**Background**
Builders of machine tools, packaging lines and handling machines need a compact permanent magnet servo motor for belt and screw axes. It runs from a drive in a cabinet. On vertical axes it must hold the load with the power off, and the machine must know its position after a restart without a homing run. The installer wires the motor on site in a terminal box.

**Goals**
- 12 N m continuous at standstill and 43 N m in peaks of 0.4 s.
- Top speed 5,000 rpm.
- Hold 10 N m at the shaft with the supply off.
- Absolute position, with the turn count kept through 5 years without power.
- Bearing life of 15,000 h at 3,000 rpm with a belt pull of 1,000 N at the middle of the shaft end.
- 8,000 motors a year.

**Constraints**
- Supply: 400 V class drive with a DC bus of 540 to 700 V; 24 V for holding; 8 V for feedback.
- Mounting: flange 140 mm square, four holes for M10 on a 165 mm circle, spigot 110 j6 by 3.5 mm. The mounting bolts are tightened from behind the flange.
- Shaft end: plain, 24 k6 by 50 mm, with an M8 centre thread.
- Room: 360 mm behind the mounting face, 160 mm wide, 115 mm above the shaft axis.
- Mass: 17 kg at most.
- Two customer cables, 12 and 9 mm over the sheath, leave to the rear.
- IP65, 0 to 40 °C, any mounting position, no forced cooling. Insulation class F; phase order to IEC 60034-8.
- The maker is an electric motor works with machining, grinding, press, winding and assembly shops. Its suppliers cover castings, forgings, profiles, sheet metal, plastics, rubber, sintered parts, heat treatment, coating, magnets and electronics.

# The design

**What the brief asks of the structure**

The worst cases are 43 N m through every joint, 1,000 N at 25 mm in front of the mounting face, and 5,000 rpm. With no fan, the winding's heat must leave through the housing wall and the flange. The joints must therefore hold from 0 °C to well over 100 °C, with steel and aluminium growing at different rates.

**Getting 12 N m inside a 140 mm square**

1. **Active size.** The stator bore is 88 mm and the stack 120 mm long. At 12 N m the shear in the gap is 12 / (2π × 0.044² × 0.12) = 8.2 kPa, modest enough for a motor without a fan. The flange's square rules out a much larger diameter.

2. **Winding.** Eight poles in 24 slots take 12 coils, each spanning one full pole. Twelve tooth coils would save perhaps 25 mm of coil heads, but their winding factor is 0.866. The stack would then grow by about 19 mm for the same torque per ampere, so little length is won. Each coil has 18 turns of three 0.85 mm wires, and four coils in series make a phase.
   - Flux linkage: 72 turns × 2.33 mWb (estimated) × 0.96 for the stagger = 0.16 Wb.
   - Torque: 1.5 × 4 × 0.16 = 0.96 N m/A, so 12 N m takes 12.5 A cold. With hot magnets it takes about 13.4 A (9.5 A rms), or 5.6 A/mm².
   - Copper loss: 3 × 9.5² × 0.38 Ω hot = about 100 W.

3. **Rotor.** Thirty-two NdFeB arcs, 3 mm thick, are glued between ribs on a core of 1.52 mm DC01 sheet. They sit in four rings, each turned 3.75° from the last. This spreads the cogging over one slot pitch and keeps the stator slots straight. At 5,000 rpm a 17 g magnet pulls outward with 0.017 × 0.0415 × 524² = 194 N. The 0.47 mm glass tape then carries about 18 MPa. The running gap is 0.5 mm.

**Holding the stack without piercing the wall**

4. **Housing.** It is a 6063 extrusion, 196 mm long and 137 mm across its flats. A die-cast shell would need about 3.4 mm of draft a side at 1°. At each mounting bolt the profile stays 12.8 mm from the bolt's centre, which leaves room for an M10 cap head and its key.

5. **Shrink fit.** The stack is 0.25 mm larger than the 125 mm bore, with no key. The smallest fit within limits is 0.18 mm, and 0.036 mm of it remains at 120 °C. On the 82 mm of full-size seat, with friction of 0.1, that holds about 260 N m against 43. The price is stress in the cold housing: about 100 MPa nominally, and an estimated 145 to 165 MPa with the largest fit at 0 °C, too close, on an estimate, to the 170 MPa of yield strength that 6063-T6 profiles are commonly guaranteed to have. The stress at the tie holes and the rear nameplate pin must be worked out, and the stack's upper limit lowered if it is too high.

6. **Terminal box.** A box on top of the housing would need an opening in the wall that grips the stack, and would reach about 112 of the 115 mm allowed. The box base is therefore part of the rear shield, over a barrel of only about 100 mm, and the lid tops out at 100.5 mm. The leads reach it through a window in the shield.

**Keeping heat growth out of the brake gap**

7. **Bearings.** A 6206 at the front and a 6204 at the rear stand 229.5 mm apart. The front one carries 1,000 × 277 / 229.5 = 1,207 N. With C = 19.5 kN it lasts (19,500 / 1,207)³ million turns, or 23,400 h at 3,000 rpm. Half the rotor's weight brings this to about 22,000 h.

8. **Which one is fixed.** The brake works on a gap of 0.3 mm. With the front bearing fixed, 80 K of warming would shift that gap by about 0.18 mm. The rear bearing, right beside the brake, is therefore fixed, and the front one floats against a wave spring of 120 N.

9. **Brake.** A bought permanent magnet brake holds 11 N m and opens on 24 V. Its hub is keyed and pressed home on a gauged shim. It has no backlash, but also no float to correct a wrong shim. A load may hang on it, so a stronger brake must be chosen that holds 10 N m with reserve when hot and at its widest gap, and each motor must pass a torque test. This may cost length and mass.

10. **Shaft.** It is C45. Bending at the 24 mm shoulder is 25 N m, or 18 MPa, and 43 N m adds 16 MPa of shear. A notch factor of 3 makes this √(54² + 3 × 48²) = 99 MPa, against a fatigue strength of about 250 MPa. The given shaft end and the bearing bores set its sizes, not strength.

**Clamping the frame through hot and cold**

11. **Tie screws.** Four M5 screws, 210 mm long, draw flange, housing and rear shield together. Tightened to 4.5 N m, each pulls about 4.5 kN. At 0 °C about 3.75 kN is left, and friction of 0.15 at 69 mm radius holds 155 N m. Heat raises the pull, so they are class 10.9. Spigots centre the joints and one 3 mm dowel clocks each.

**Position with the power off**

12. **Feedback.** A housed multi-turn encoder with its coupling is commonly 50 to 60 mm long. A frameless resolver takes 20 mm and needs no bearings, and a board behind it is to count turns. A 0.9 Ah cell at an estimated 10 µA lasts 90,000 h, about 10 years.

**Water and earth at the same joints**

13. **Seals.** O-rings of 2 mm cord are squeezed to 1.55 mm at both spigots. The flat gaskets go from 2 to 1.6 mm between metal pads. The pads are left bare, so they also earth the lid and cover. The shaft seal's open side faces outward, and one rubber insert seals both cables.

**How the pieces are made**
- Die cast in A380: flange, rear shield, cover, lid and clamp plate. At 8,000 a year the dies save most of the machining. Bearing seats and spigots are turned afterwards.
- Stamped: both kinds of lamination, nameplate and clamp ring.
- Turned: shaft (seats ground, seal track hardened) and balance plates.
- Headed and thread rolled: tie screws.
- Rubber: cable seal moulded, gaskets die cut.
- Bought: bearings, shaft seal, O-rings, brake, resolver, magnets, connectors, cell and standard screws.

**Leads**
- Three phase leads and the thermistor and brake pairs pass the window ready plugged. A ten-core lead drops through a sleeved slot to the feedback board.
- The customer's earth core and screens end under M4 screws on the shield itself, so no earth current crosses a plug.

**Order of assembly**
1. Bond the stack, wind and impregnate it, and lower it into the housing at 180 °C.
2. Press the core on the shaft, glue and tape the magnets, balance and magnetise. Fit the front bearing, shim, key and brake hub.
3. Fit rear bearing and brake body in the shield, and press the shield on the shaft.
4. Guide the rotor into the stator, passing the plugs through the window. Add the flange, tighten the ties and press in the shaft seal.
5. Set the resolver to electrical zero and clamp it. Fit boards, leads, cover and lid.

For service, four screws open the cover to the cell, board and resolver, and four more open the terminals.

**Check against the brief**

| Target | Verdict |
|---|---|
| 12 N m continuous | To be tested for heat; 13.4 A hot |
| 43 N m peak | To be tested; about 50 A hot, estimated. Stack fit, frame joints and shaft end hold it by calculation; the knurled core seat is not calculated, and must be |
| 5,000 rpm | Missed on a low bus: 116 V per 1,000 rpm needs 580 V. Met at 700 V; at 540 V, 12 N m up to about 4,000 rpm, estimated. The coils must go from 18 to 14 turns, for 4,000 × 18 / 14 = 5,140 rpm; they then take 17.2 A hot and about 64 A in peaks, for which wire and drive must be sized |
| Hold 10 N m | Not shown: the brake's rating, 11 N m, leaves too little reserve for a hanging load (see 9) |
| Turn count 5 years | Not shown: 10 years by calculation, but the counting circuit isn't in the model yet. Its current must be measured; cell life in heat to be tested |
| Bearings 15,000 h | Met for fatigue, about 22,000 h; grease life in heat to be tested |
| 8,000 a year | The processes suit it; winding and assembly times must be worked out for 8,000 / 250 days = 32 motors a day |
| Flange and shaft end | Met, except that the spigot's lower limit is 0.001 mm below j6, as the lathe holds no closer band; gauge every one and reject those below 109.991 mm, at the cost of some scrap |
| 360 / 160 / 115 mm | Met: 325.5 / 141 / 100.5 mm |
| 17 kg | Met by estimate, 14.7 kg; to be weighed |
| Cables 12 and 9 mm | Met, but they must be threaded before their plugs are wired |
| DC bus of 540 to 700 V | Within the power connectors' rating of 630 V rms: chopped from 700 V, the voltage between phases is at most 700 × √(2/3) = 572 V rms. Their impulse rating must still be checked against the peaks that a long cable reflects, up to 2 × 700 = 1,400 V |
| 24 V and 8 V supplies | Brake met, at 24 V. Feedback open: beside the board's 8 V, the resolver needs 7 V at 10 kHz. The buyer must still say whether the drive gives it; if not, the board needs an oscillator |
| Bolts tightened from behind | Met: 12.8 mm of room for a head of 8 mm radius |
| Phase order | Laid out to IEC 60034-8; to be tested on each motor |
| Class F | Missed: slot liners and wedges are PET, commonly class B (130 °C); they must be of aramid laminate |
| IP65, 0 to 40 °C without forced cooling, any position | To be tested |

The weakest points are the cold stress in the housing, its grip on the smallest stack above 120 °C (an estimated 80 N m is left when the winding's thermistor trips) and the brake gap's dependence on the right shim.

The model that follows still lacks these changes. Next:
1. Select the brake; release waits for it.
2. Wind a trial stator for full speed on the low bus; release waits for this too. Measure on it how hot stack and housing are when the thermistor trips: at about 145 °C the smallest fit is gone.
3. Put the j6 limit on the flange drawing; this holds nothing up.
4. Before release, change the liners and wedges, settle with the buyer where the resolver's 7 V comes from, draw the counting circuit, and calculate the housing's cold stress and the core seat.

design.py (build123d, millimetres) builds the pieces and their assembly, and ends with product, the parts list, where each made piece names the folder of its shop programs. Its other words: bodies: what moves as one, the first standing still; joins: how the copies of a body hold; joints: a tree, each at 0 in the pose drawn; loose: taken away before the rest moves; cables: drawn only; order: each copy with the way it comes from, and how far; show: about six seconds of the product at work; stands: false if it is held, hung or bolted down; mounted: what a wall, door or bench holds; in_place: wound, tied or threaded where it sits; yearly: how many are made in a year; spec: the ratings, loads, sizes and flows of such a product; drives: what moves each axis; tools: tool points with their payload; tolerances: datums, sizes and fits that matter, by piece. Part 1 of 2:

FILE: design.py
"""Permanent magnet servo motor, 140 mm flange, 12 N m, with holding brake, resolver and terminal box.

Pieces on the motor's axis are built with Z along the axis (rearward), Y up and X across.
Pieces of the terminal box are built with X along the axis, Y across and Z up.
"""

import functools
import math

from build123d import *


AXIS_HEIGHT = 70
STOCK = 0.6  # left on the machined faces of die castings
LEAD_IN = 0.5
PITCH = {3: 0.5, 4: 0.7, 5: 0.8, 8: 1.25}
TAP_DRILL = {3: 2.5, 4: 3.3, 5: 4.2, 8: 6.8}
CLEARANCE_HOLE = {3: 3.4, 4: 4.5, 5: 5.5}
DRILL_POINT = 140
DIAGONAL = (1, 1)
LIMITS = {"k5": (0.002, 0.011), "k6": (0.002, 0.015), "r6": (0.028, 0.041)}  # ISO 286, for the shaft's seats of 20 to 30

FLANGE_SIDE, FLANGE_T, FLANGE_CORNER = 140, 14, 10
BOLT_CIRCLE, BOLT_HOLE = 165, 11
SPIGOT_D, SPIGOT_HIGH = 110, 3.5
SPIGOT_LIMITS = (-0.01, 0.013)  # j6, with its lower limit 0.001 lower, as the lathe holds no closer band
RECESS_D, RECESS_FLOOR = 100, 8
HUB_D, HUB_FACE = 58, 2.5
RIBS, RIB_T, RIB_FACE = 8, 2.6, 4
DIMPLE_CIRCLE, DIMPLE_D, DIMPLE_ANGLE = 66, 3.2, 52.5
DIMPLE_DEPTH = 2  # leaves a tight wall to the seat of the front bearing
WEB_T, FRONT_BOSS_D, SEAL_STOP_D = 4, 71, 43
SEAL_D, SEAL_W = 50, 7
FRONT_BEARING = (30, 62, 16)  # 6206: bore, outside, width
FRONT_BEARING_AT, WAVE_HIGH = 14.5, 2.8
FRONT_BOSS_END, FRONT_SEAT_LEAD = FRONT_BEARING_AT + FRONT_BEARING[2] + 1, 1
SEAL_FLOOR, SPRING_FLOOR = HUB_FACE + SEAL_W, FRONT_BEARING_AT - WAVE_HIGH
PLATE_RIM, PLATE_FLOOR, BOLT_BOSS_D, TIE_BOSS_D = 3.3, 5, 19, 9.5  # the plate is cored from behind
TIE_THREAD, TIE_DRILLED, TIE_SINK = 10.3, 11.6, 6
TIE_LEN, TIE_SHANK, TIE_ROLLED = 210, 4.5, 16  # M5, rolled on a reduced shank
CAP_HEADS = {3: (5.5, 2.5), 4: (7, 3), 5: (8.5, 4)}  # ISO 4762: head, key
SOCKET_DEPTH = 0.55  # of the head's height

# Housing
HOUSING_LEN, FLATS, FLAT_WIDTH, HOUSING_D = 196, 137, 48, 136
TIE_X, TIE_Y = 57, 39.5
TIES = [(sx * TIE_X, sy * TIE_Y) for sx in (1, -1) for sy in (1, -1)]
BORE, EXTRUDED_BORE = 125, 123.6
SEAT_JOINT, SEAT_EASED = 72, 0.04  # no boring bar reaches the whole seat; its front length is that much wider, so that the joint can't catch the stack
REGISTER_D, REGISTER_LEN, REGISTER_WALL = BORE - 0.08, 7, 4  # the spigots of both shields
O_RING, GROOVE_D, GROOVE_W, GROOVE_AT = (121.5, 2), 121.9, 2.65, 2
NAMEPLATE_LEN, NAMEPLATE_HIGH, NAMEPLATE_T, NAMEPLATE_AT, PIN_SPAN = 77, 38, 1.52, 58.5, 71
NAMEPLATE_CORNER, NAMEPLATE_HOLE, PIN_D, PIN_LEN, PIN_HOLE_DEPTH = 1.5, 1.9, 1.6, 5, 4.2
BORE_LEAD = (0.6, 1.5)  # eases the O-rings in: wider by
DOWEL_AT, DOWEL_D, DOWEL_LEN, DOWEL_PROUD = (38, 56.5), 3, 12, 4  # one in each end of the housing clocks its shield before the O-ring grips
DOWEL_SEAT, DOWEL_DRILL, DOWEL_HOLE, DOWEL_SINK, DOWEL_BOSS_D = DOWEL_D - 0.02, 2.8, DOWEL_D + 0.1, DOWEL_D + 0.8, 8
DOWEL_REAMED, DOWEL_DRILLED, DOWEL_DEPTH = DOWEL_LEN - DOWEL_PROUD, DOWEL_LEN - DOWEL_PROUD + 1, DOWEL_PROUD + 0.4

# Stator: 24 slots, 12 coils in two planes
SHEET_T, SHEETS = 0.5, 240
STACK_LEN, STACK_AT = SHEET_T * SHEETS, 48
STACK_MID = STACK_AT + STACK_LEN / 2
SHRINK_FIT = 0.25  # 0.11 is left with housing and stack at 120 C, and holds 1000 N m; 100 MPa in the cold housing
STATOR_D, STATOR_BORE = BORE + SHRINK_FIT, 88
STATOR_LIMITS = (-0.03, 0.08)  # with the housing bored H7, the smallest stack is still gripped when the thermistor trips
SLOTS, TOOTH_W, SLOT_MOUTH, SLOT_START, SLOT_END = 24, 5.6, 2.6, 45.2, 56.5
SLOT_ANGLE = 360 / SLOTS
LINER_T, LINER_OVERHANG = 0.25, 3
WEDGE_T, WEDGE_CROWN, WEDGE_LAP = 0.35, 44.95, 3  # an arch on the lips of the slot, whose legs lie inside the liner's
LINER_LEN = STACK_LEN + 2 * LINER_OVERHANG
COILS, COIL_SPAN = SLOTS // 2, 3 * SLOT_ANGLE
HEAD_T, HEAD_FROM, HEAD_TO, HEAD_CORNER = 6.5, 11, 23, 2  # heights are over the stack
PAPER_T, PAPER_PROUD, LACING_T = 0.5, 2, 0.4  # two turns of 0.25 between the planes of coil heads, and two round them
HEAD_RADII = (46, 46 + HEAD_T + PAPER_T)  # inner and outer plane
PAPER_WIDTH = HEAD_TO - HEAD_FROM + 2 * PAPER_PROUD
WINDING_END = STACK_AT + STACK_LEN + HEAD_TO

# Rotor: 8 poles in four staggered rings
POLES, MAGNET_RINGS, MAGNET_T, MAGNET_ARC, MAGNET_LEN, MAGNET_EDGE = 8, 4, 3, 36, 29, 0.4
CORE_D, CORE_BORE, CORE_HOLE, CORE_HOLE_CIRCLE = 80, 32, 14, 52
KEEPER_W, KEEPER_HIGH, KEEPER_CORNER = 6, 1.5, 0.5
CORE_SHEET_T, PACK_SHEETS = 1.52, 20  # the rotor's flux is steady, so plain thick sheet serves
CORE_SHEETS, PACK_LEN = MAGNET_RINGS * PACK_SHEETS, CORE_SHEET_T * PACK_SHEETS  # sheet 0.05 thin still leaves each pack 0.4 longer than its magnets
CORE_LEN, CORE_SPARE = MAGNET_RINGS * PACK_LEN, 5  # the shaft's seat is that much longer, for sheet 0.05 thick
CORE_AT = STACK_MID - CORE_LEN / 2
MAGNET_D = CORE_D + 2 * MAGNET_T
GLUE_LINE, BANDAGE_T, BALANCE_T = 0.03, 0.5, 4

# Rear shield; z = 0 is its joint with the housing
SHIELD_AT = FLANGE_T + HOUSING_LEN
SHIELD_LEN, SHIELD_PLATE, TIE_SEAT, BARREL_D, BARREL_DRAFT = 105, 6, 5, 98, 0.6
EAR_X, EAR_Y, EAR_R = 28.5, 44, 3.7
EARS = [(sx * EAR_X, sy * EAR_Y) for sx in (1, -1) for sy in (1, -1)]
WALL_AT, WALL_T = 33, 5
FLUTE_D, FLUTE_CIRCLE = 7.2, 91.4  # cored behind the screw ribs
REAR_BEARING, REAR_BEARING_AT = (20, 47, 14), 35  # 6204
REAR_SHOULDER = REAR_BEARING_AT + REAR_BEARING[2]
RESOLVER_D, RESOLVER_GAP_D, RESOLVER_BORE, RESOLVER_LEN, RESOLVER_AT = 36.8, 21, 12, 20, 55  # size 15
RESOLVER_SEAT, RESOLVER_WASHER = RESOLVER_D + 0.02, (5.3, 15, 2)
RESOLVER_END = RESOLVER_AT + RESOLVER_LEN
RING_CIRCLE, RING_T, RING_ANGLE, RING_LIFT = 47, 0.76, 90, 0.4
CLAMP_RING, RING_TAB = (41, 53), (16.2, 8)  # bore, outside; radius of a tab's tip, its width
RESOLVER_BOSS_END, RESOLVER_BOSS_FACED = RESOLVER_END - RING_LIFT, 57
POST_CIRCLE, POST_ANGLE, POST_TOP = 77, 30, 87
PILOT_D, PILOT_LEN = 91, 4  # centres the cover
COVER_T = 2.5
M3_THREAD, M3_DRILLED = 7.5, 8.5  # blind M3 holes

# Permanent magnet brake, in the shield's z
BRAKE_D, BRAKE_BORE, BRAKE_CIRCLE, BRAKE_FACE, BRAKE_GAP = 80, 25, 68, 9, 0.3
BRAKE_HUB_AT, BRAKE_HUB_LEN, BRAKE_FIT = -1, 22, 0.03  # the hub is pressed home on its shim (H7/r6), and has no float
# DIN 988; picked in steps of 0.05 before anything is pressed, from the gauged hub and shaft, and the shield with its bearing pushed rearward as the wave spring will hold it
SHIM_D, SHIM_T = 35, 0.5
KEY_W, KEY_H, KEY_LEN, KEY_DEPTH = 8, 7, 20, 4  # DIN 6885 A
KEY_AT = SHIELD_AT + BRAKE_HUB_AT + BRAKE_HUB_LEN / 2

# Shaft; z = 0 is its shoulder, in the mounting face (shaft end DIN 748, 24 k6 x 50, centre hole DIN 332-D M8)
SHAFT_D, SHAFT_LEN, CENTRE_THREAD, CENTRE_DRILLED, CENTRE_SINK = 24, 50, 19, 25, 12.2
COLLAR_D, NECK_D, SEAT_FIT = 37, 29, 0.01
CORE_FIT = 0.06  # the core's seat is knurled, and drawn smooth
SHAFT_END = SHIELD_AT + RESOLVER_END - 0.5
TAIL_THREAD, TAIL_DRILLED, TAIL_SINK = 12, 15, 7
# DIN 471 circlips by shaft size: thickness, groove diameter, groove width, lug, back, gap
CIRCLIPS = {30: (1.5, 28.6, 1.6, 5, 3.5, 4.2), 20: (1.2, 19, 1.3, 4, 2.6, 3.6)}
GROOVES_AT = {30: FRONT_BEARING_AT - CIRCLIPS[30][2], 20: SHIELD_AT + REAR_SHOULDER}
CAP_D, CAP_TIP, CAP_MOUTH = 27, 52.5, 1

# Terminal box; heights of the base are over the axis, those of the lid over the base's rim
BOX_MID, BOX_LEN, BOX_WIDTH, BOX_CORNER, BOX_TOP = 54.5, 87, 52, 4, 71.5
BOX_WALL, BOX_POST_D, LID_INNER_CORNER = 3.2, 6.6, 10.5
LID_SCREW_X, LID_SCREW_Y = 39, 22
LID_SCREWS = [(sx * LID_SCREW_X, sy * LID_SCREW_Y) for sx in (1, -1) for sy in (1, -1)]
LID_THREAD, LID_DRILLED, HEAD_THREAD, HEAD_DRILLED = 10, 11, 6, 7
GASKET_T, GASKET_GAP, GASKET_HOLE, GASKET_BULGE = 2, 1.6, 3.2, 0.3  # 50 Shore A, soft enough for the thin cover to squeeze it evenly
PAD_INSET, GASKET_INSET = 0.3, 0.6  # from a screw's centre inward to the edge of its pad, and of the gasket
GASKET_OUTSIDE, GASKET_INSIDE = (BOX_LEN - 2 * GASKET_BULGE, BOX_WIDTH - 2 * GASKET_BULGE), (BOX_LEN - 2 * BOX_WALL, BOX_WIDTH - 2 * BOX_WALL, 9)  # length, width, and inside its corner
LID_RIM, LID_HIGH, LID_WALL = 11, 29, 2.5
DOME_FRONT, DOME_WIDTH, DOME_CORNER = -40, 50, 10.5
HEAD_END, HEAD_LOW, CLAMP_T = 53.5, 5.5, 3
PORT_HIGH, PORTS, CLAMP_SCREW_Y = 18, ((-7, 12.5), (10, 9.5)), 22  # ports: place across, diameter
POCKET_LEN, POCKET_HIGH, POCKET_DEPTH, INSERT_SQUEEZE = 36, 18.4, 6, 1.2
PASSAGE, PASSAGE_DEPTH = (31.6, 14.2), 15  # behind the seal; 13.2 high at its narrowest, so that both sheaths and the plugs pass
HEAD_CORES = ((6, 20.5, 10), (5, 20.5, 25))  # length, place across, height
LEDGE_WIDTH, LEDGE_TOP, LEDGE_PROUD = 28, 14.5, 4.5
WINDOW_WIDTH, WINDOW_TOP, WINDOW_END, WINDOW_CORNER, WINDOW_ROOF = 29, 56.8, 27, 2.5, 2.5  # passes the plugs of stator, thermistor and brake
LINK_WAY, WAY_TOP, WAY_SIZE, WAY_DRAFT = 34.5, 52, (24, 7), 2.5  # slot of the feedback lead in the box's floor
SLEEVE_T, SLEEVE_GRIP, LINK_SLEEVE_LEN = 0.5, 0.2, 8
EARTH_X, EARTH_Y, EARTH_SEAT, EARTH_BOSS_D, EARTH_THREAD, EARTH_DRILLED = -10, 18, 63, 8.4, 10.5, 11.6  # beside the board
EARTH_SCREWS = [(EARTH_X, side * EARTH_Y) for side in (-1, 1)]  # for the lug of the earth core, and for those of the two screens
EARTH_WASHER = (4.1, 7.6, 0.9)  # DIN 127 B

# Boards
BOARD_T = 1.6
TERMINAL_BOARD, TERMINAL_SEAT, BOARD_HOLE, BOARD_NOTCH = (60, 42, 4), 60, 3.2, EARTH_BOSS_D + 1.4
TERMINAL_SCREWS = [(sx * 25.8, sy * 16.8) for sx in (1, -1) for sy in (1, -1)]
FEEDBACK_D, FEEDBACK_HOLE = 86, 34
BATTERY_D, BATTERY_LEN, BATTERY_X, CLIP_T, CLIP_LEN, CLIP_GRIP = 14.5, 25, -28, 0.4, 12, 0.1  # half AA cell
# Plug-in connectors: poles, pitch, length, depth, height
POWER_3, SIGNAL_4, SIGNAL_10 = (3, 7.62, 24.4, 11, 13), (4, 3.5, 15.4, 7.2, 9), (10, 3.5, 36.4, 7.2, 9)
WIRE_2, WIRE_6, WIRE_10 = ((n, 2, 2 * n + 1.9, 4.5, 6) for n in (2, 6, 10))
PLUG_GRIP = 0.025  # a side, on the plug's friction ribs
# Sockets on their boards: x, y, and the way in which their pins count up
STATOR_SOCKET, POWER_HEADER, BRAKE_HEADER, FEEDBACK_HEADER = (-16, 0, 270), (-3.5, 0, 270), (9, 0, 90), (17.5, 0, 270)
BRAKE_SOCKET, THERMISTOR_SOCKET, LINK_SOCKET = (9, -14.5, 270), (9, 14.5, 270), (26.5, 0, 270)
BOARD_LINK_SOCKET, RESOLVER_SOCKET, BATTERY_SOCKET = (0, 26, 180), (0, -23, 180), (BATTERY_X, -22, 0)
# What each pin carries, from pin 1 on, and the colour of its lead
PHASE_PINS = {"U": "brown", "V": "black", "W": "grey"}
BRAKE_PINS, THERMISTOR_PINS, BATTERY_PINS = {"BRAKE+": "red", "BRAKE-": "blue"}, {"TEMP+": "white", "TEMP-": "white"}, {"BAT": "red", "GND": "black"}
RESOLVER_PINS = {"R1": "white", "R2": "green", "S1": "orange", "S3": "violet", "S2": "grey", "S4": "brown"}
LINK_PINS = {"+8V": "red", "GND": "black", "SCL": "yellow", "SDA": "blue", **RESOLVER_PINS}


def tan(degrees):
    return math.tan(math.radians(degrees))


def polar(radius, degrees):
    return radius * math.cos(math.radians(degrees)), radius * math.sin(math.radians(degrees))


def circle_of(diameter, count, first):
    return [polar(diameter / 2, first + k * 360 / count) for k in range(count)]


BOLTS = circle_of(BOLT_CIRCLE, 4, 45)
BRAKE_SCREWS = circle_of(BRAKE_CIRCLE, 4, 45)
RING_SCREWS = circle_of(RING_CIRCLE, 3, RING_ANGLE)
POSTS = circle_of(POST_CIRCLE, 3, POST_ANGLE)


def outline(corners, plane=Plane.XY):
    """A polygon; a corner with a third number is rounded by that radius."""
    area = sum(a[0] * b[1] - b[0] * a[1] for a, b in zip(corners, corners[1:] + corners[:1]))
    with BuildSketch() as shape:
        Polygon(*[c[:2] for c in corners[:: 1 if area > 0 else -1]], align=None)
        for radius in sorted({c[2] for c in corners if len(c) > 2}):
            fillet([v for v in shape.vertices() if any(c[2:] == (radius,) and math.dist(c[:2], (v.X, v.Y)) < 1e-6 for c in corners)], radius)
    return plane * shape.sketch


def half_section(corners):
    """The (radius, z) section of a round piece."""
    return outline(corners, Plane.XZ)


def both_sides(half):
    return half + [(x, -y, *r) for x, y, *r in half[::-1]]


def four_ways(quarter):
    return both_sides(quarter + [(-x, y, *r) for x, y, *r in quarter[::-1]])


def octagon_corners(length, width, corner):
    return four_ways([(length / 2, width / 2 - corner, 2), (length / 2 - corner, width / 2, 2)])


def octagon(length, width, corner, plane=Plane.XY):
    return outline(octagon_corners(length, width, corner), plane)


def drafted(sketch, amount, angle):
    """An extrusion whose walls lean inward by the angle, away from the sketch."""
    face = sketch.faces()[0]
    way = face.normal_at() * math.copysign(1, amount)
    prism = Solid.extrude(face, way * abs(amount))
    return prism.draft([f for f in prism.faces() if abs(f.normal_at().dot(way)) < 0.01], Plane(face.center(), z_dir=way), angle)


def oval(length, width, plane, at=(0, 0), rotation=0):
    with BuildSketch(plane) as shape:
        with Locations(at):
            SlotOverall(length, width, rotation=rotation)
    return shape.sketch


def disc(diameter, plane, at=(0, 0)):
    with BuildSketch(plane) as shape:
        with Locations(at):
            Circle(diameter / 2)
    return shape.sketch


def tapped_hole(size, thread, drilled):
    """A blind tapped hole that goes down from the origin."""
    core = TAP_DRILL[size] / 2
    with BuildPart() as hole:
        revolve(half_section([(0, 0), (size / 2, 0), (size / 2, -thread), (core, -thread), (core, -drilled), (0, -drilled - core / tan(DRILL_POINT / 2))]), Axis.Z)
    return hole.part


def lead_in(diameter):
    """A 90 degree countersink that goes down from the origin."""
    with BuildPart() as cone:
        Cone(0, diameter / 2, diameter / 2, align=(Align.CENTER, Align.CENTER, Align.MAX))
    return cone.part


def dowel_hole(*steps):
    """A flat-bottomed hole with a lead-in that goes down from the origin; each step is a diameter and a depth"""
    with BuildPart() as hole:
        for diameter, depth in steps:
            extrude(disc(diameter, Plane.XY), -depth)
        add(lead_in(DOWEL_SINK))
    return hole.part


def level(z):
    return Plane.XY.offset(z)


def front_face(z, at):
    """A place on a face that looks toward the shaft end."""
    return Plane(origin=(*at, z), z_dir=(0, 0, -1))


def box_level(height):
    """A plane of the terminal box, in the shield's coordinates."""
    return Plane(origin=(0, height, BOX_MID), x_dir=(0, 0, 1), z_dir=(0, 1, 0))


def register_cut(face, way):
    """What the lathe takes off a shield's joint face and spigot, which points along way from z = face."""
    r, groove, tip = REGISTER_D / 2, GROOVE_D / 2, REGISTER_LEN
    steps = [(100, 0), (r, 0), (r, GROOVE_AT), (groove, GROOVE_AT), (groove, GROOVE_AT + GROOVE_W), (r, GROOVE_AT + GROOVE_W), (r, tip - LEAD_IN), (r - LEAD_IN, tip), (56, tip), (56, tip + 2), (100, tip + 2)]
    return half_section([(radius, face + way * z) for radius, z in steps])


# ---------------------------------------------------------------- frame


def plate_pockets():
    """Between the plate's rim and the housing spigot, less the bosses and their webs"""
    with BuildSketch() as shape:
        RectangleRounded(FLANGE_SIDE - 2 * PLATE_RIM, FLANGE_SIDE - 2 * PLATE_RIM, FLANGE_CORNER - PLATE_RIM)
        Circle(REGISTER_D / 2 + 1.2, mode=Mode.SUBTRACT)
        with Locations(*BOLTS):
            Circle(BOLT_BOSS_D / 2, mode=Mode.SUBTRACT)
        with PolarLocations(BOLT_CIRCLE / 2, len(BOLTS), 45):
            Rectangle(40, 5, mode=Mode.SUBTRACT)
            Rectangle(20, BOLT_BOSS_D, align=(Align.MIN, Align.CENTER), mode=Mode.SUBTRACT)
        for x, y in TIES:
            with Locations((x, y)):
                Circle(TIE_BOSS_D / 2, mode=Mode.SUBTRACT)
                Rectangle(24, 3.5, mode=Mode.SUBTRACT)
        with Locations(DOWEL_AT):
            Circle(DOWEL_BOSS_D / 2, mode=Mode.SUBTRACT)
        offset(amount=-1.2)
        offset(amount=1.2)
    pockets = [drafted(level(FLANGE_T + STOCK) * face, PLATE_FLOOR - FLANGE_T - STOCK, 3) for face in shape.faces()]
    return [pocket.fillet(0.6, pocket.edges().group_by(Axis.Z)[0]) for pocket in pockets]


@functools.cache
def flange_casting():
    front, back, web = -STOCK, FLANGE_T + STOCK, RECESS_FLOOR + WEB_T
    spigot, recess, hub, seal, seat = SPIGOT_D / 2, RECESS_D / 2, HUB_D / 2, SEAL_D / 2, FRONT_BEARING[1] / 2
    register, tip = REGISTER_D / 2, FLANGE_T + REGISTER_LEN + STOCK
    seal_floor, spring_floor = SEAL_FLOOR - STOCK, SPRING_FLOOR + STOCK
    with BuildPart() as casting:
        with BuildSketch(level(front)):
            RectangleRounded(FLANGE_SIDE, FLANGE_SIDE, FLANGE_CORNER)
        extrude(amount=back - front, taper=1.5)
        extrude(disc(2 * register - 4, level(front)), back - front, mode=Mode.SUBTRACT)
        # Spigot, recess, hub and seal seat in front; bearing boss, web and housing spigot behind
        revolve(half_section([
            (register - 1, front), (spigot + 0.7, front), (spigot + 0.4, -SPIGOT_HIGH - STOCK), (recess, -SPIGOT_HIGH - STOCK),
            (recess - 0.7, RECESS_FLOOR, 1.5), (hub + 0.4, RECESS_FLOOR, 1), (hub, HUB_FACE - STOCK), (seal - 0.3, HUB_FACE - STOCK),
            (seal - 0.8, seal_floor), (SEAL_STOP_D / 2 + 0.3, seal_floor), (SEAL_STOP_D / 2, spring_floor), (seat - 1, spring_floor),
            (seat - 0.3, FRONT_BOSS_END + STOCK), (FRONT_BOSS_D / 2, FRONT_BOSS_END + STOCK), (FRONT_BOSS_D / 2 + 0.6, web, 1.5),
            (recess + 3, web, 1), (recess + 3.5, 5, 1), (register - REGISTER_WALL - 0.7, 5, 1), (register - REGISTER_WALL, tip),
            (register + 0.4, tip), (register + 0.7, back), (register - 1, back)]), Axis.Z)
        front_rib = drafted(outline(both_sides([(hub - 1, RIB_T / 2), (recess + 1, RIB_T / 2)]), level(RIB_FACE)), RECESS_FLOOR - RIB_FACE + 1, -5)
        rear_rib = drafted(outline(both_sides([(seat + 2, RIB_T / 2), (register - 2.5, RIB_T / 2)]), level(FLANGE_T + 5)), -14.5, -2.5)
        rear_rib -= extrude(disc(RECESS_D + 3, level(0)), web - 1, mode=Mode.PRIVATE)
        with PolarLocations(0, RIBS):
            add([front_rib, rear_rib])
        for at in circle_of(DIMPLE_CIRCLE, 3, DIMPLE_ANGLE):
            extrude(disc(DIMPLE_D, level(RECESS_FLOOR - 1), at), DIMPLE_DEPTH + 1, taper=5, mode=Mode.SUBTRACT)
        add(plate_pockets(), mode=Mode.SUBTRACT)
        for at in TIES:
            extrude(disc(TAP_DRILL[5] - 0.6, level(back), at), -10.5, taper=3, mode=Mode.SUBTRACT)
        for at in BOLTS:
            extrude(disc(BOLT_HOLE - 0.5, level(front), at), back - front, taper=2.5, mode=Mode.SUBTRACT)
    return casting.part


def make_front_flange():
    spigot, seal, seat = SPIGOT_D / 2, SEAL_D / 2, FRONT_BEARING[1] / 2
    with BuildPart() as flange:
        add(flange_casting())
        revolve(half_section([(100, 0), (spigot, 0), (spigot, LEAD_IN - SPIGOT_HIGH), (spigot - LEAD_IN, -SPIGOT_HIGH), (45, -SPIGOT_HIGH), (45, -6), (100, -6)]), Axis.Z, mode=Mode.SUBTRACT)
        revolve(half_section([(0, 0), (32, 0), (32, HUB_FACE), (seal + LEAD_IN, HUB_FACE), (seal, HUB_FACE + LEAD_IN), (seal, SEAL_FLOOR), (0, SEAL_FLOOR)]), Axis.Z, mode=Mode.SUBTRACT)
        revolve(half_section([(0, SPRING_FLOOR), (seat, SPRING_FLOOR), (seat, FRONT_BOSS_END - FRONT_SEAT_LEAD), (seat + FRONT_SEAT_LEAD, FRONT_BOSS_END), (40, FRONT_BOSS_END), (40, 34), (0, 34)]), Axis.Z, mode=Mode.SUBTRACT)
        revolve(register_cut(FLANGE_T, 1), Axis.Z, mode=Mode.SUBTRACT)
        with Locations(*BOLTS):
            Hole(BOLT_HOLE / 2)
        with Locations(*[(x, y, FLANGE_T) for x, y in TIES]):
            add(tapped_hole(5, TIE_THREAD, TIE_DRILLED), mode=Mode.SUBTRACT)
            add(lead_in(TIE_SINK), mode=Mode.SUBTRACT)
        with Locations((*DOWEL_AT, FLANGE_T)):
            add(dowel_hole((DOWEL_HOLE, DOWEL_DEPTH)), mode=Mode.SUBTRACT)
    return flange.part


@functools.cache
def housing_outline():
    """Four flats on a round barrel; at each corner two ribs, with room between them for the key of a mounting bolt."""
    flat, edge = FLATS / 2, FLAT_WIDTH / 2
    quarter = [(flat, edge, 1), (58, edge + 1.5), (58, 28), (63, 43.3, 4.3), (47.2, 48.6, 10), (41, 61.5, 1.5), (edge + 1, 61.5), (edge, flat, 1)]
    with BuildSketch() as shape:
        add(outline(four_ways(quarter)))
        Circle(HOUSING_D / 2)
        fillet([v for v in shape.vertices() if abs(math.hypot(v.X, v.Y) - HOUSING_D / 2) < 1e-4], 1)
    return shape.sketch


def make_housing():
    """An extrusion, bored for both spigots and for the stator, which stops on a shoulder."""
    r, eased, land, shoulder, (wider, lead) = BORE / 2, (BORE + SEAT_EASED) / 2, EXTRUDED_BORE / 2, STACK_AT - FLANGE_T, BORE_LEAD
    with BuildPart() as housing:
        extrude(housing_outline(), HOUSING_LEN)
        revolve(half_section([
            (0, 0), (r + wider, 0), (r, lead), (r, REGISTER_LEN + 1), (land, REGISTER_LEN + 1), (land, shoulder), (eased, shoulder),
            (eased, SEAT_JOINT), (r, SEAT_JOINT), (r, HOUSING_LEN - lead), (r + wider, HOUSING_LEN), (0, HOUSING_LEN)]), Axis.Z, mode=Mode.SUBTRACT)
        with Locations(*TIES):
            Hole(CLEARANCE_HOLE[5] / 2)
        for side in (-1, 1):
            with Locations(Plane(origin=(-FLATS / 2, 0, NAMEPLATE_AT - FLANGE_T + side * PIN_SPAN / 2), z_dir=(-1, 0, 0))):
                Hole(PIN_D / 2, PIN_HOLE_DEPTH)
        with Locations(front_face(0, DOWEL_AT), (*DOWEL_AT, HOUSING_LEN)):
            add(dowel_hole((DOWEL_SEAT, DOWEL_REAMED), (DOWEL_DRILL, DOWEL_DRILLED)), mode=Mode.SUBTRACT)
    return housing.part


@functools.cache
def barrel_outline():
    """The round rear of the shield, with four screw ribs and a flat between the upper two."""
    with BuildSketch() as shape:
        Circle(BARREL_D / 2)
        for x in (-EAR_X, EAR_X):
            SlotCenterToCenter(2 * math.hypot(x, EAR_Y), 2 * EAR_R, rotation=math.degrees(math.atan2(EAR_Y, x)))
        Polygon((0, 0), (EAR_X, EAR_Y), (EAR_X, EAR_Y + EAR_R), (-EAR_X, EAR_Y + EAR_R), (-EAR_X, EAR_Y), align=None)
        fillet([v for v in shape.vertices() if abs(math.hypot(v.X, v.Y) - BARREL_D / 2) < 1e-4 and abs(v.Y) > 1], 2.5)
    return shape.sketch


def barrel_radius(z):
    return BARREL_D / 2 + (SHIELD_LEN - z) * tan(BARREL_DRAFT)


def box_room():
    """The mouth of the box, with a post in each corner"""
    with BuildSketch() as shape:
        Rectangle(BOX_LEN - 2 * BOX_WALL, BOX_WIDTH - 2 * BOX_WALL)
        with Locations(*LID_SCREWS):
            Circle(BOX_POST_D / 2, mode=Mode.SUBTRACT)
        fillet(shape.vertices(), 1.5)
    return box_level(BOX_TOP + STOCK) * shape.sketch


def flutes():
    """Behind the screw ribs: those of the brake room, and those of the feedback room"""
    way, end = FLUTE_CIRCLE / 2 / math.hypot(EAR_X, EAR_Y), SHIELD_LEN + STOCK
    places = [(way * x, way * y) for x, y in EARS]
    return [drafted(disc(FLUTE_D + 1, level(0), at), WALL_AT + 0.5, 1.7) for at in places], [drafted(disc(FLUTE_D, level(end), at), WALL_AT + WALL_T - end, 0.8) for at in places]


def shield_rooms():
    """The sections of the two cores: brake room with the bearing's seat, and feedback room with the resolver's"""
    seat, resolver, pilot, wall = REAR_BEARING[1] / 2, RESOLVER_D / 2, PILOT_D / 2, WALL_AT + WALL_T
    inner, tip, end, meet = REGISTER_D / 2 - REGISTER_WALL, -REGISTER_LEN - STOCK, SHIELD_LEN + STOCK, RESOLVER_AT - 2.5
    front = [(0, tip), (inner + 0.4, tip), (inner, 0.5, 1), (47, 0.5, 1), (45.9, WALL_AT + 0.5, 1.5), (BRAKE_D / 2 + 2, WALL_AT + 0.5), (BRAKE_D / 2 + 1, WALL_AT - STOCK),
             (seat - 0.3, WALL_AT - STOCK), (seat - 1, REAR_SHOULDER - STOCK), (20.3, REAR_SHOULDER - STOCK), (19.8, meet), (0, meet)]
    rear = [(0, meet), (16, meet), (16.3, RESOLVER_AT + STOCK), (resolver - 1, RESOLVER_AT + STOCK), (resolver - 0.3, RESOLVER_BOSS_END + STOCK), (22.3, RESOLVER_BOSS_END + STOCK),
            (22.9, meet + 0.5, 1), (27.6, meet + 0.5, 1), (28.2, wall, 1.5), (pilot - 1.9, wall, 1.5), (pilot - 0.3, end), (0, end)]
    return half_section(front), half_section(rear)


def link_way():
    """Takes the feedback lead and its plug through the floor of the box"""
    return drafted(oval(*WAY_SIZE, box_level(WAY_TOP), (LINK_WAY, 0), 90), -10, WAY_DRAFT)


def lead_window():
    """A channel in the roof of the brake room, open to the stator in front and to the box above"""
    half, low = WINDOW_WIDTH / 2, BRAKE_D / 2
    return drafted(outline([(half, low), (half, WINDOW_TOP, WINDOW_CORNER), (-half, WINDOW_TOP, WINDOW_CORNER), (-half, low)], level(-STOCK)), WINDOW_END + STOCK, 2)


def bridge_pocket():
    """The bridge between plate and box would freeze porous, so it is cored from above, down to a roof over the leads"""
    across, flat = FLAT_WIDTH / 2 - 3.5, FLATS / 2
    mouth = both_sides([(SHIELD_PLATE - 0.6 - BOX_MID, across, 1), (-BOX_LEN / 2 - 0.3, across, 1)])
    return drafted(outline(mouth, box_level(flat)), WINDOW_TOP + WINDOW_ROOF - flat, 2.2)


def box_space():
    """The inside of the terminal box, between the ledges of the board and the earth bosses"""
    end = SHIELD_LEN + STOCK
    with BuildPart() as space:
        add(drafted(box_room(), -31, 1.9))
        revolve(half_section([(0, 0), (barrel_radius(0) - 0.8, 0), (barrel_radius(end) - 0.8, end), (0, end)]), Axis.Z, mode=Mode.SUBTRACT)
        for x, y in TERMINAL_SCREWS:
            add(drafted(oval(12.6, 6.2, box_level(TERMINAL_SEAT), (x, y + math.copysign(3.2, y)), 90), -18, -2), mode=Mode.SUBTRACT)
        for x, y in EARTH_SCREWS:
            add(drafted(oval(EARTH_BOSS_D + 6, EARTH_BOSS_D, box_level(EARTH_SEAT), (x, y + math.copysign(3, y)), 90), -21, -2), mode=Mode.SUBTRACT)
    return space.part


@functools.cache
def shield_casting():
    end, box_front, wall = SHIELD_LEN + STOCK, BOX_MID - BOX_LEN / 2, WALL_AT + WALL_T
    register, tip, flat = REGISTER_D / 2, -REGISTER_LEN - STOCK, FLATS / 2
    with BuildPart() as casting:
        # Plate, with a slightly conical back that frees the top slide
        add(drafted(level(-STOCK) * housing_outline(), SHIELD_PLATE + 2, 2))
        revolve(half_section([(45, SHIELD_PLATE + 0.7), (80, SHIELD_PLATE - 0.7), (80, 10), (45, 10)]), Axis.Z, mode=Mode.SUBTRACT)
        revolve(half_section([(0, tip), (register + 0.4, tip), (register + 0.7, -STOCK), (0, -STOCK)]), Axis.Z)
        for at in TIES:
            add(drafted(disc(9, level(TIE_SEAT), at), 2, -10), mode=Mode.SUBTRACT)
        add(drafted(level(end) * barrel_outline(), 3 - end, -BARREL_DRAFT))
        # Base of the terminal box, the bridge to the plate and its two lugs
        with BuildSketch(box_level(BOX_TOP + STOCK), mode=Mode.PRIVATE) as rim:
            RectangleRounded(BOX_LEN, BOX_WIDTH, BOX_CORNER)
        add(drafted(rim.sketch, 40 - BOX_TOP, -1.2))
        bridge = [(4 - BOX_MID, FLAT_WIDTH / 2 - 1), (box_front + 4 - BOX_MID, FLAT_WIDTH / 2 - 1)]
        add(drafted(outline(both_sides(bridge), box_level(flat - 0.5)), 42 - flat, -1.2))
        add(bridge_pocket(), mode=Mode.SUBTRACT)
        for side in (-1, 1):
            add(drafted(disc(4.4, box_level(BOX_TOP + STOCK), (-BOX_LEN / 2, side * (BOX_WIDTH / 2 - 2))), 45 - BOX_TOP, -1.2))
        for room in shield_rooms():
            revolve(room, Axis.Z, mode=Mode.SUBTRACT)
        # Posts of the feedback board and lobes for the resolver's clamp screws
        with PolarLocations(0, len(POSTS), POST_ANGLE):
            add(drafted(oval(12, 6.2, level(POST_TOP), (POST_CIRCLE / 2 + 2.9, 0)), wall - 1 - POST_TOP, -0.8))
        with PolarLocations(0, len(RING_SCREWS), RING_ANGLE):
            add(drafted(disc(6.4, level(RESOLVER_BOSS_END + STOCK), (RING_CIRCLE / 2, 0)), RESOLVER_AT - 2.3 - RESOLVER_BOSS_END - STOCK, -1.2))
        add([box_space(), *sum(flutes(), []), lead_window(), link_way()], mode=Mode.SUBTRACT)
    return casting.part


def make_rear_shield():
    """End shield, feedback housing and base of the terminal box in one casting."""
    seat, resolver, pilot = REAR_BEARING[1] / 2, RESOLVER_SEAT / 2, PILOT_D / 2
    with BuildPart() as shield:
        add(shield_casting())
        revolve(register_cut(0, -1), Axis.Z, mode=Mode.SUBTRACT)
        revolve(half_section([(0, 30), (43, 30), (43, WALL_AT), (seat + LEAD_IN, WALL_AT), (seat, WALL_AT + LEAD_IN), (seat, REAR_SHOULDER), (0, REAR_SHOULDER)]), Axis.Z, mode=Mode.SUBTRACT)
        revolve(half_section([(0, RESOLVER_AT), (resolver, RESOLVER_AT), (resolver, RESOLVER_BOSS_END - LEAD_IN), (resolver + LEAD_IN, RESOLVER_BOSS_END),
                              (RESOLVER_BOSS_FACED / 2, RESOLVER_BOSS_END), (RESOLVER_BOSS_FACED / 2, RESOLVER_BOSS_END + 2), (0, RESOLVER_BOSS_END + 2)]), Axis.Z, mode=Mode.SUBTRACT)
        revolve(half_section([(0, SHIELD_LEN - PILOT_LEN), (pilot, SHIELD_LEN - PILOT_LEN), (pilot, SHIELD_LEN - LEAD_IN), (pilot + LEAD_IN, SHIELD_LEN), (60, SHIELD_LEN), (60, SHIELD_LEN + 2), (0, SHIELD_LEN + 2)]), Axis.Z, mode=Mode.SUBTRACT)
        split(bisect_by=box_level(BOX_TOP), keep=Keep.BOTTOM)
        for at in TIES:
            extrude(disc(CLEARANCE_HOLE[5], level(0), at), SHIELD_PLATE, mode=Mode.SUBTRACT)
        for at in BRAKE_SCREWS:
            extrude(disc(CLEARANCE_HOLE[4], level(WALL_AT), at), WALL_T, mode=Mode.SUBTRACT)
        blind = tapped_hole(3, M3_THREAD, M3_DRILLED)
        for plane, places in ((level(SHIELD_LEN), EARS), (level(POST_TOP), POSTS), (level(RESOLVER_BOSS_END), RING_SCREWS), (box_level(TERMINAL_SEAT), TERMINAL_SCREWS)):
            with Locations(plane), Locations(*places):
                add(blind, mode=Mode.SUBTRACT)
        with Locations(box_level(BOX_TOP)), Locations(*LID_SCREWS):
            add(tapped_hole(3, LID_THREAD, LID_DRILLED), mode=Mode.SUBTRACT)
        with Locations(box_level(EARTH_SEAT)), Locations(*EARTH_SCREWS):
            add(tapped_hole(4, EARTH_THREAD, EARTH_DRILLED), mode=Mode.SUBTRACT)
        with Locations(front_face(0, DOWEL_AT)):
            add(dowel_hole((DOWEL_HOLE, DOWEL_DEPTH)), mode=Mode.SUBTRACT)
    return shield.part


def outboard(screws, way, inset):
    """The corners beyond lines that pass inset short of the screws; way points out of the first quadrant."""
    with BuildSketch() as shape:
        for x, y in screws:
            angle = math.degrees(math.atan2(math.copysign(way[1], y), math.copysign(way[0], x)))
            with Locations(Pos(x, y) * Rot(0, 0, angle) * Pos(-inset, 0)):
                Rectangle(8, 20, align=(Align.MIN, Align.CENTER))
    return shape.sketch


def make_rear_cover():
    """Its screws draw four bare pads down on the shield: these set the gasket's squeeze and earth the cover."""
    lip, deep = PILOT_D / 2 - 0.1, GASKET_GAP + 2.4
    with BuildPart() as cover:
        add(drafted(barrel_outline(), COVER_T, 3))
        fillet(cover.edges().group_by(Axis.Z)[-1], 1)
        revolve(half_section([(lip, 0), (lip - 0.1, LEAD_IN - deep), (lip - 0.1 - LEAD_IN, -deep), (lip - 2, -deep), (lip - 2.4, 0)]), Axis.Z)  # pilot
        fillet(cover.edges().filter_by(GeomType.CIRCLE).filter_by(lambda edge: abs(edge.radius - (lip - 2.4)) < 1e-6), 1)
        extrude(barrel_outline() & outboard(EARS, EARS[0], PAD_INSET), GASKET_GAP, dir=(0, 0, -1))  # pads
        for at in EARS:
            extrude(disc(CLEARANCE_HOLE[3] + 0.35, level(-GASKET_GAP), at), GASKET_GAP + COVER_T, taper=3, mode=Mode.SUBTRACT)
    return cover.part


def gasket_outline(flange, screws, way):
    """A gasket passes inside its screws and their pads"""
    with BuildSketch() as shape:
        add(flange)
        add(outboard(screws, way, GASKET_INSET), mode=Mode.SUBTRACT)
        with Locations(*screws):
            Circle(GASKET_HOLE / 2, mode=Mode.SUBTRACT)
    return shape.sketch


def cover_gasket_outline():
    return gasket_outline(offset(barrel_outline(), -GASKET_BULGE, mode=Mode.PRIVATE), EARS, EARS[0])


def make_cover_gasket():
    with BuildPart() as gasket:
        with BuildSketch():
            add(cover_gasket_outline())
            Circle(PILOT_D / 2, mode=Mode.SUBTRACT)
        extrude(amount=GASKET_T)
    return gasket.part


def make_tie_screw():
    """Draws shield, housing and flange together; no stock screw has its length."""
    (head, key), shank, tip = CAP_HEADS[5], TIE_SHANK / 2, -TIE_LEN
    with BuildPart() as bolt:
        revolve(half_section([(0, tip), (2.5, tip), (2.5, tip + TIE_ROLLED), (shank, tip + TIE_ROLLED), (shank, 0, 0.3), (head / 2, 0), (head / 2, 5, 0.5), (0, 5)]), Axis.Z)
        with BuildSketch(level(5)):
            RegularPolygon(key / 2, 6, major_radius=False)
        extrude(amount=-SOCKET_DEPTH * 5, mode=Mode.SUBTRACT)
    return bolt.part


def make_nameplate():
    with BuildPart() as plate:
        with BuildSketch():
            RectangleRounded(NAMEPLATE_LEN, NAMEPLATE_HIGH, NAMEPLATE_CORNER)
            with GridLocations(PIN_SPAN, 0, 2, 1):
                Circle(NAMEPLATE_HOLE / 2, mode=Mode.SUBTRACT)
        extrude(amount=NAMEPLATE_T)
    return plate.part


# ---------------------------------------------------------------- terminal box


def head_outline(plane):
    """The cable head across the axis, widest at the lid's parting line."""
    half = BOX_WIDTH / 2
    side = [(half - (LID_RIM - HEAD_LOW) * tan(1.5), HEAD_LOW, 3), (half, LID_RIM), (half - (LID_HIGH - LID_RIM) * tan(1.5), LID_HIGH, 4)]
    return outline(side + [(-y, z, *r) for y, z, *r in side[::-1]], plane)


def lid_room():
    with BuildPart() as room:
        add(drafted(octagon(-2 * (DOME_FRONT + LID_WALL), BOX_WIDTH - 2 * BOX_WALL, LID_INNER_CORNER), LID_HIGH - LID_WALL, 2.2))
        fillet(room.edges().group_by(Axis.Z)[-1], 0.8)
    return room.part


def cable_pocket():
    """The seat of the cable seal, the passage behind it, and the cored corners of the head"""
    face = Plane.YZ.offset(HEAD_END)
    corners = [drafted(oval(long, 3.6, face, (side * across, high)), -8, 3) for side in (-1, 1) for long, across, high in HEAD_CORES]
    seat = drafted(oval(POCKET_LEN, POCKET_HIGH, face, (0, PORT_HIGH)), -POCKET_DEPTH, 4)
    return [*corners, seat, drafted(oval(*PASSAGE, face.offset(-POCKET_DEPTH), (0, PORT_HIGH)), -PASSAGE_DEPTH, 2.5)]


@functools.cache
def lid_casting():
    half, dome = BOX_LEN / 2, DOME_WIDTH / 2
    with BuildPart() as dome_body:
        add(drafted(outline(both_sides([(DOME_FRONT, dome - DOME_CORNER - 1, 4), (DOME_FRONT + DOME_CORNER - 1, dome, 4), (half + 5, dome, 4)]), level(LID_RIM)), LID_HIGH - LID_RIM, 3))
        fillet(dome_body.edges().group_by(Axis.Z)[-1], 2.5)
    with BuildPart() as lid:
        with BuildSketch(level(LID_RIM)):
            RectangleRounded(BOX_LEN, BOX_WIDTH, BOX_CORNER)
        extrude(amount=-LID_RIM, taper=1.5)
        with BuildSketch():  # the gasket's seat, between four pads
            Rectangle(BOX_LEN, BOX_WIDTH)
            add(outboard(LID_SCREWS, DIAGONAL, PAD_INSET), mode=Mode.SUBTRACT)
        extrude(amount=GASKET_GAP, mode=Mode.SUBTRACT)
        add(dome_body.part)
        extrude(head_outline(Plane.YZ.offset(HEAD_END)), LID_SCREW_X - HEAD_END)
        # Scallops for the two screws beside the head
        inner = LID_SCREW_Y - 3.7
        for side in (-1, 1):
            scallop = [(LID_SCREW_X - 12, side * 29), (LID_SCREW_X - 2, side * inner, 3), (LID_SCREW_X + 3.7, side * inner, 3), (LID_SCREW_X + 3.7, side * 29)]
            add(drafted(outline(scallop, level(LID_RIM)), LID_HIGH, -2.2), mode=Mode.SUBTRACT)
        add([lid_room(), *cable_pocket()], mode=Mode.SUBTRACT)
        for at in LID_SCREWS:
            extrude(disc(CLEARANCE_HOLE[3] + 0.5, level(0), at), LID_RIM, taper=1.5, mode=Mode.SUBTRACT)
    return lid.part


def make_box_lid():
    """Its screws draw four bare pads down on the box: these set the gasket's squeeze and earth the lid."""
    with BuildPart() as lid:
        add(lid_casting())
        with Locations(Plane.YZ.offset(HEAD_END)), Locations((-CLAMP_SCREW_Y, PORT_HIGH), (CLAMP_SCREW_Y, PORT_HIGH)):
            add(tapped_hole(3, HEAD_THREAD, HEAD_DRILLED), mode=Mode.SUBTRACT)
    return lid.part


def lid_gasket_outline():
    length, width = GASKET_OUTSIDE
    return gasket_outline(outline(four_ways([(length / 2, width / 2)])), LID_SCREWS, DIAGONAL)


def make_lid_gasket():
    with BuildPart() as gasket:
        with BuildSketch():
            add(lid_gasket_outline())
            add(octagon(*GASKET_INSIDE), mode=Mode.SUBTRACT)
        extrude(amount=GASKET_T)
    return gasket.part


def make_clamp_plate():
    """Presses the cable seal into the lid; the cables rest on its ledge."""
    with BuildPart() as plate:
        add(drafted(head_outline(Plane.XY), CLAMP_T, 3))
        fillet(plate.edges().group_by(Axis.Z)[-1], 0.8)
        ledge = [(LEDGE_WIDTH / 2, HEAD_LOW + 1.2, 1.5), (LEDGE_WIDTH / 2, LEDGE_TOP, 1.5)]
        add(drafted(outline(ledge + [(-x, y, r) for x, y, r in ledge[::-1]], level(CLAMP_T)), LEDGE_PROUD, 3))
        for x, d in PORTS:
            add(drafted(disc(d, Plane.XY, (x, PORT_HIGH)), CLAMP_T + LEDGE_PROUD, -3), mode=Mode.SUBTRACT)
        for x in (-CLAMP_SCREW_Y, CLAMP_SCREW_Y):
            extrude(disc(CLEARANCE_HOLE[3] + 0.3, Plane.XY, (x, PORT_HIGH)), CLAMP_T, taper=3, mode=Mode.SUBTRACT)
    return plate.part


def make_cable_seal():
    """Seals and grips both cables once the clamp plate is drawn down; a skin closes each port until its cable is pushed through"""
    high = POCKET_DEPTH + INSERT_SQUEEZE
    with BuildPart() as seal:
        extrude(oval(POCKET_LEN, POCKET_HIGH, level(POCKET_DEPTH)), -POCKET_DEPTH, taper=4)
        extrude(oval(POCKET_LEN, POCKET_HIGH, level(POCKET_DEPTH)), INSERT_SQUEEZE, taper=4)
        for x, d in PORTS:
            extrude(disc(d - 1, level(high), (x, 0)), 1 - high, taper=1, mode=Mode.SUBTRACT)
    return seal.part


# ---------------------------------------------------------------- stator


def slot_bottom():
    """Centre and radius of a slot's round bottom, between teeth with parallel sides."""
    lean = math.sin(math.radians(SLOT_ANGLE / 2))
    centre = (SLOT_END + TOOTH_W / 2) / (1 + lean)
    return centre, SLOT_END - centre


def wedge_arch():
    """Centre and outer radius of the arch that closes a slot."""
    lean = math.sin(math.radians(SLOT_ANGLE / 2))
    centre = (WEDGE_CROWN - TOOTH_W / 2 - LINER_T) / (1 - lean)
    return centre, centre - WEDGE_CROWN


def pear(start, centre, radius, plane=Plane.XY, crown=None):
    """A slot, or what lies in it, along X; its narrow end is flat, or arched as far as crown."""
    dx, dy = polar(radius, 90 + SLOT_ANGLE / 2)
    mouth = dy - (centre + dx - start) * tan(SLOT_ANGLE / 2)
    with BuildSketch(plane) as shape:
        with BuildLine():
            Line((centre + dx, dy), (start, mouth))
            if crown is None:
                Line((start, mouth), (start, -mouth))
            else:
                ThreePointArc((start, mouth), (crown, 0), (start, -mouth))
            Line((start, -mouth), (centre + dx, -dy))
            ThreePointArc((centre + dx, -dy), (centre + radius, 0), (centre + dx, dy))
        make_face()
    return shape.sketch


def slot_room(inset, plane=Plane.XY):
    """What liner and wedge enclose, inset from the wedge's outside."""
    (centre, radius), (arch, arch_radius) = slot_bottom(), wedge_arch()
    return pear(arch + polar(arch_radius - inset, 90 + SLOT_ANGLE / 2)[0], centre, radius - LINER_T - inset, plane, WEDGE_CROWN + inset)


def wedge_section():
    """The arch with its two legs, which are cut square."""
    arch, radius = wedge_arch()
    with BuildSketch() as shape:
        add(slot_room(0))
        add(slot_room(WEDGE_T), mode=Mode.SUBTRACT)
        for side in (-1, 1):
            with Locations(Pos(arch, 0) * Rot(0, 0, side * SLOT_ANGLE / 2) * Pos(WEDGE_LAP, 0)):
                Rectangle(3 * radius, 2 * radius, align=(Align.MIN, Align.MIN if side > 0 else Align.MAX), mode=Mode.SUBTRACT)
        with Locations((arch + WEDGE_LAP + 1, 0)):
            Rectangle(3 * radius, 2 * radius, align=(Align.MIN, Align.CENTER), mode=Mode.SUBTRACT)
    return shape.sketch


def make_stator_lamination():
    with BuildPart() as sheet:
        with BuildSketch():
            Circle(STATOR_D / 2)
            Circle(STATOR_BORE / 2, mode=Mode.SUBTRACT)
            with PolarLocations(0, SLOTS, SLOT_ANGLE / 2):
                add(pear(SLOT_START, *slot_bottom()), mode=Mode.SUBTRACT)
            with PolarLocations(STATOR_BORE / 2, SLOTS, SLOT_ANGLE / 2):
                Rectangle(4, SLOT_MOUTH, mode=Mode.SUBTRACT)
        extrude(amount=SHEET_T)
    return sheet.part


def make_slot_liner():
    centre, radius = slot_bottom()
    with BuildPart() as liner:
        with BuildSketch():
            add(pear(SLOT_START - centre, 0, radius))
            add(pear(SLOT_START - 1 - centre, 0, radius - LINER_T), mode=Mode.SUBTRACT)
        extrude(amount=LINER_LEN / 2, both=True)
    return liner.part


def make_slot_wedge():
    """Laps the liner, so that the way from wire to iron is over 5 long."""
    with BuildPart() as wedge:
        extrude(wedge_section(), LINER_LEN / 2, both=True)
    return wedge.part

def coil(head_radius):
    """18 turns of three 0.85 wires, drawn as one bundle with two sides in their slots and a head at each end"""
    stack_end, reach = STACK_LEN / 2, COIL_SPAN / 2 + 6
    straight, crossed = stack_end + LINER_OVERHANG + 0.5, stack_end + HEAD_FROM - PAPER_PROUD - 0.5
    in_head = pear(head_radius + 0.8, head_radius + HEAD_T - 4.3, 3.6, level(crossed), head_radius + 0.3)
    with BuildPart() as side:
        extrude(slot_room(0) - wedge_section(), straight, dir=(0, 0, 1))
        loft([slot_room(WEDGE_T, level(straight)), in_head], ruled=True)
        extrude(in_head, PAPER_PROUD + 4.5, dir=(0, 0, 1))
    with BuildPart() as head:
        with BuildSketch(Plane.XZ.rotated((0, 0, -reach))):
            with Locations((head_radius + HEAD_T / 2, stack_end + (HEAD_FROM + HEAD_TO) / 2)):
                RectangleRounded(HEAD_T, HEAD_TO - HEAD_FROM, HEAD_CORNER)
        revolve(axis=Axis.Z, revolution_arc=2 * reach)
    with BuildPart() as bundle:
        add(head.part)
        with PolarLocations(0, 2, -COIL_SPAN / 2, COIL_SPAN, endpoint=True):
            add(side.part)
        mirror(about=Plane.XY)
    return bundle.part


def make_inner_coil():
    return coil(HEAD_RADII[0])


def make_outer_coil():
    return coil(HEAD_RADII[1])


def paper_ring(head_radius):
    """Lies on the outside of a plane of coil heads, and stands past both their edges."""
    inner = 2 * (head_radius + HEAD_T)
    with BuildPart() as paper:
        revolve(ring_section(inner, inner + 2 * PAPER_T, PAPER_WIDTH, -PAPER_WIDTH / 2), Axis.Z)
    return paper.part


def make_phase_paper():
    """Parts the inner heads from the outer, which belong to other phases."""
    return paper_ring(HEAD_RADII[0])


def make_head_wrap():
    """Parts the outer heads from the housing."""
    return paper_ring(HEAD_RADII[1])


def make_lacing():
    """One stitch of tape round both planes of coil heads and their papers."""
    inner, outer = HEAD_RADII
    laced = outline(both_sides([(inner, (HEAD_TO - HEAD_FROM) / 2, HEAD_CORNER), (inner + HEAD_T, PAPER_WIDTH / 2), (outer + HEAD_T + PAPER_T, PAPER_WIDTH / 2)]))
    with BuildPart() as stitch:
        with BuildSketch(Plane.XZ.rotated((0, 0, -1))):
            offset(laced, LACING_T, mode=Mode.ADD)
            add(laced, mode=Mode.SUBTRACT)
        revolve(axis=Axis.Z, revolution_arc=2)
    return stitch.part


def sleeved(length, width, high):
    with BuildPart() as part:
        extrude(oval(length, width, Plane.XY, rotation=90), high)
        fillet(part.edges().group_by(Axis.Z)[-1], 0.8)
    return part.part


def make_thermistor():
    return sleeved(8, 3.5, 2.4)


def make_star_splice():
    return sleeved(11, 4.5, 3.5)


# ---------------------------------------------------------------- rotor


def shaft_steps():
    """The shaft's seats from the front: diameter, from z, to z."""
    stops = [-SHAFT_LEN, 0, FRONT_BEARING_AT + FRONT_BEARING[2], CORE_AT - BALANCE_T, CORE_AT + CORE_LEN + BALANCE_T + CORE_SPARE,
             SHIELD_AT + BRAKE_HUB_AT - SHIM_T, SHIELD_AT + REAR_BEARING_AT, SHIELD_AT + RESOLVER_AT, SHAFT_END]
    sizes = [SHAFT_D + SEAT_FIT, FRONT_BEARING[0] + SEAT_FIT, COLLAR_D, CORE_BORE + CORE_FIT, NECK_D, BRAKE_BORE + BRAKE_FIT, REAR_BEARING[0] + SEAT_FIT, RESOLVER_BORE - 0.02]
    return list(zip(sizes, stops, stops[1:]))


def shaft_profile():
    """(radius, z) along the shaft, with a lead-in on the outer end of each seat."""
    points = []
    for k, (d, start, end) in enumerate(shaft_steps()):
        r = d / 2
        points += [(r - LEAD_IN, start), (r, start + LEAD_IN)] if k <= 2 else [(r, start)]
        points += [(r, end - LEAD_IN), (r - LEAD_IN, end)] if k >= 2 else [(r, end)]
    return [p for p, before in zip(points, [None] + points) if before is None or math.dist(p, before) > 1e-6]


def make_shaft():
    with BuildPart() as shaft:
        revolve(half_section([(0, -SHAFT_LEN), *shaft_profile(), (0, SHAFT_END)]), Axis.Z)
        for size, at in GROOVES_AT.items():
            _, bottom, wide = CIRCLIPS[size][:3]
            revolve(half_section([(bottom / 2, at), (size, at), (size, at + wide), (bottom / 2, at + wide)]), Axis.Z, mode=Mode.SUBTRACT)
        extrude(oval(KEY_LEN, KEY_W, Plane(origin=(0, BRAKE_BORE / 2 - KEY_DEPTH, KEY_AT), x_dir=(0, 0, 1), z_dir=(0, 1, 0))), KEY_H, mode=Mode.SUBTRACT)
        for end, size, thread, drilled, sink in ((Plane(origin=(0, 0, -SHAFT_LEN), z_dir=(0, 0, -1)), 8, CENTRE_THREAD, CENTRE_DRILLED, CENTRE_SINK), (level(SHAFT_END), 5, TAIL_THREAD, TAIL_DRILLED, TAIL_SINK)):
            with Locations(end):
                add(tapped_hole(size, thread, drilled), mode=Mode.SUBTRACT)
                Cone(0, sink / 2, sink / 2 / tan(30), align=(Align.CENTER, Align.CENTER, Align.MAX), mode=Mode.SUBTRACT)
    return shaft.part


def rotor_outline():
    """A rib stands between each two magnets."""
    with BuildSketch() as shape:
        Circle(CORE_D / 2)
        with PolarLocations(CORE_D / 2, POLES, 180 / POLES):
            RectangleRounded(2 * KEEPER_HIGH, KEEPER_W, KEEPER_CORNER)
        fillet([v for v in shape.vertices() if abs(math.hypot(v.X, v.Y) - CORE_D / 2) < 1e-4 and abs(v.Y) > 1], KEEPER_CORNER)
    return shape.sketch


def make_rotor_lamination():
    with BuildPart() as sheet:
        with BuildSketch():
            add(rotor_outline())
            Circle(CORE_BORE / 2, mode=Mode.SUBTRACT)
            with PolarLocations(CORE_HOLE_CIRCLE / 2, POLES):
                Circle(CORE_HOLE / 2, mode=Mode.SUBTRACT)
        extrude(amount=CORE_SHEET_T)
    return sheet.part


def ring_section(inner, outer, length, start=0, edge=0):
    a, b, end = inner / 2, outer / 2, start + length
    if not edge:
        return half_section([(a, start), (b, start), (b, end), (a, end)])
    return half_section([(a + edge, start), (b - edge, start), (b, start + edge), (b, end - edge), (b - edge, end), (a + edge, end), (a, end - edge), (a, start + edge)])


def make_balance_plate():
    """Closes the stack and takes the balancing drill."""
    with BuildPart() as plate:
        revolve(ring_section(CORE_BORE, MAGNET_D, BALANCE_T, edge=LEAD_IN), Axis.Z)
    return plate.part


def make_magnet():
    with BuildPart() as magnet:
        revolve(ring_section(CORE_D + 2 * GLUE_LINE, MAGNET_D, MAGNET_LEN, -MAGNET_LEN / 2), Axis.Z, MAGNET_ARC)
        chamfer(magnet.edges().filter_by(Axis.Z), MAGNET_EDGE)
    return magnet.part


def make_bandage():
    with BuildPart() as bandage:
        revolve(ring_section(MAGNET_D + 2 * GLUE_LINE, MAGNET_D + 2 * BANDAGE_T, CORE_LEN + BALANCE_T), Axis.Z)
    return bandage.part


# ---------------------------------------------------------------- bought parts


def bearing_ring(bearing, outer):
    """The outer ring includes the seals, and the balls as one ring"""
    bore, outside, width = bearing
    wall, track, ball = 0.32 * (outside - bore), (bore + outside) / 4, 0.15 * (outside - bore)
    with BuildPart() as ring:
        if outer:
            revolve(ring_section(outside - wall, outside, width, edge=0.3), Axis.Z)
            for z in (0.6, width - 1.6):
                revolve(ring_section(bore + wall + 0.6, outside - wall, 1, z), Axis.Z)
            with Locations((0, 0, width / 2)):
                Torus(track, ball)
        else:
            revolve(ring_section(bore, bore + wall, width, edge=0.3), Axis.Z)
            with Locations((0, 0, width / 2)):
                Torus(track, ball + 0.03, mode=Mode.SUBTRACT)
    return ring.part
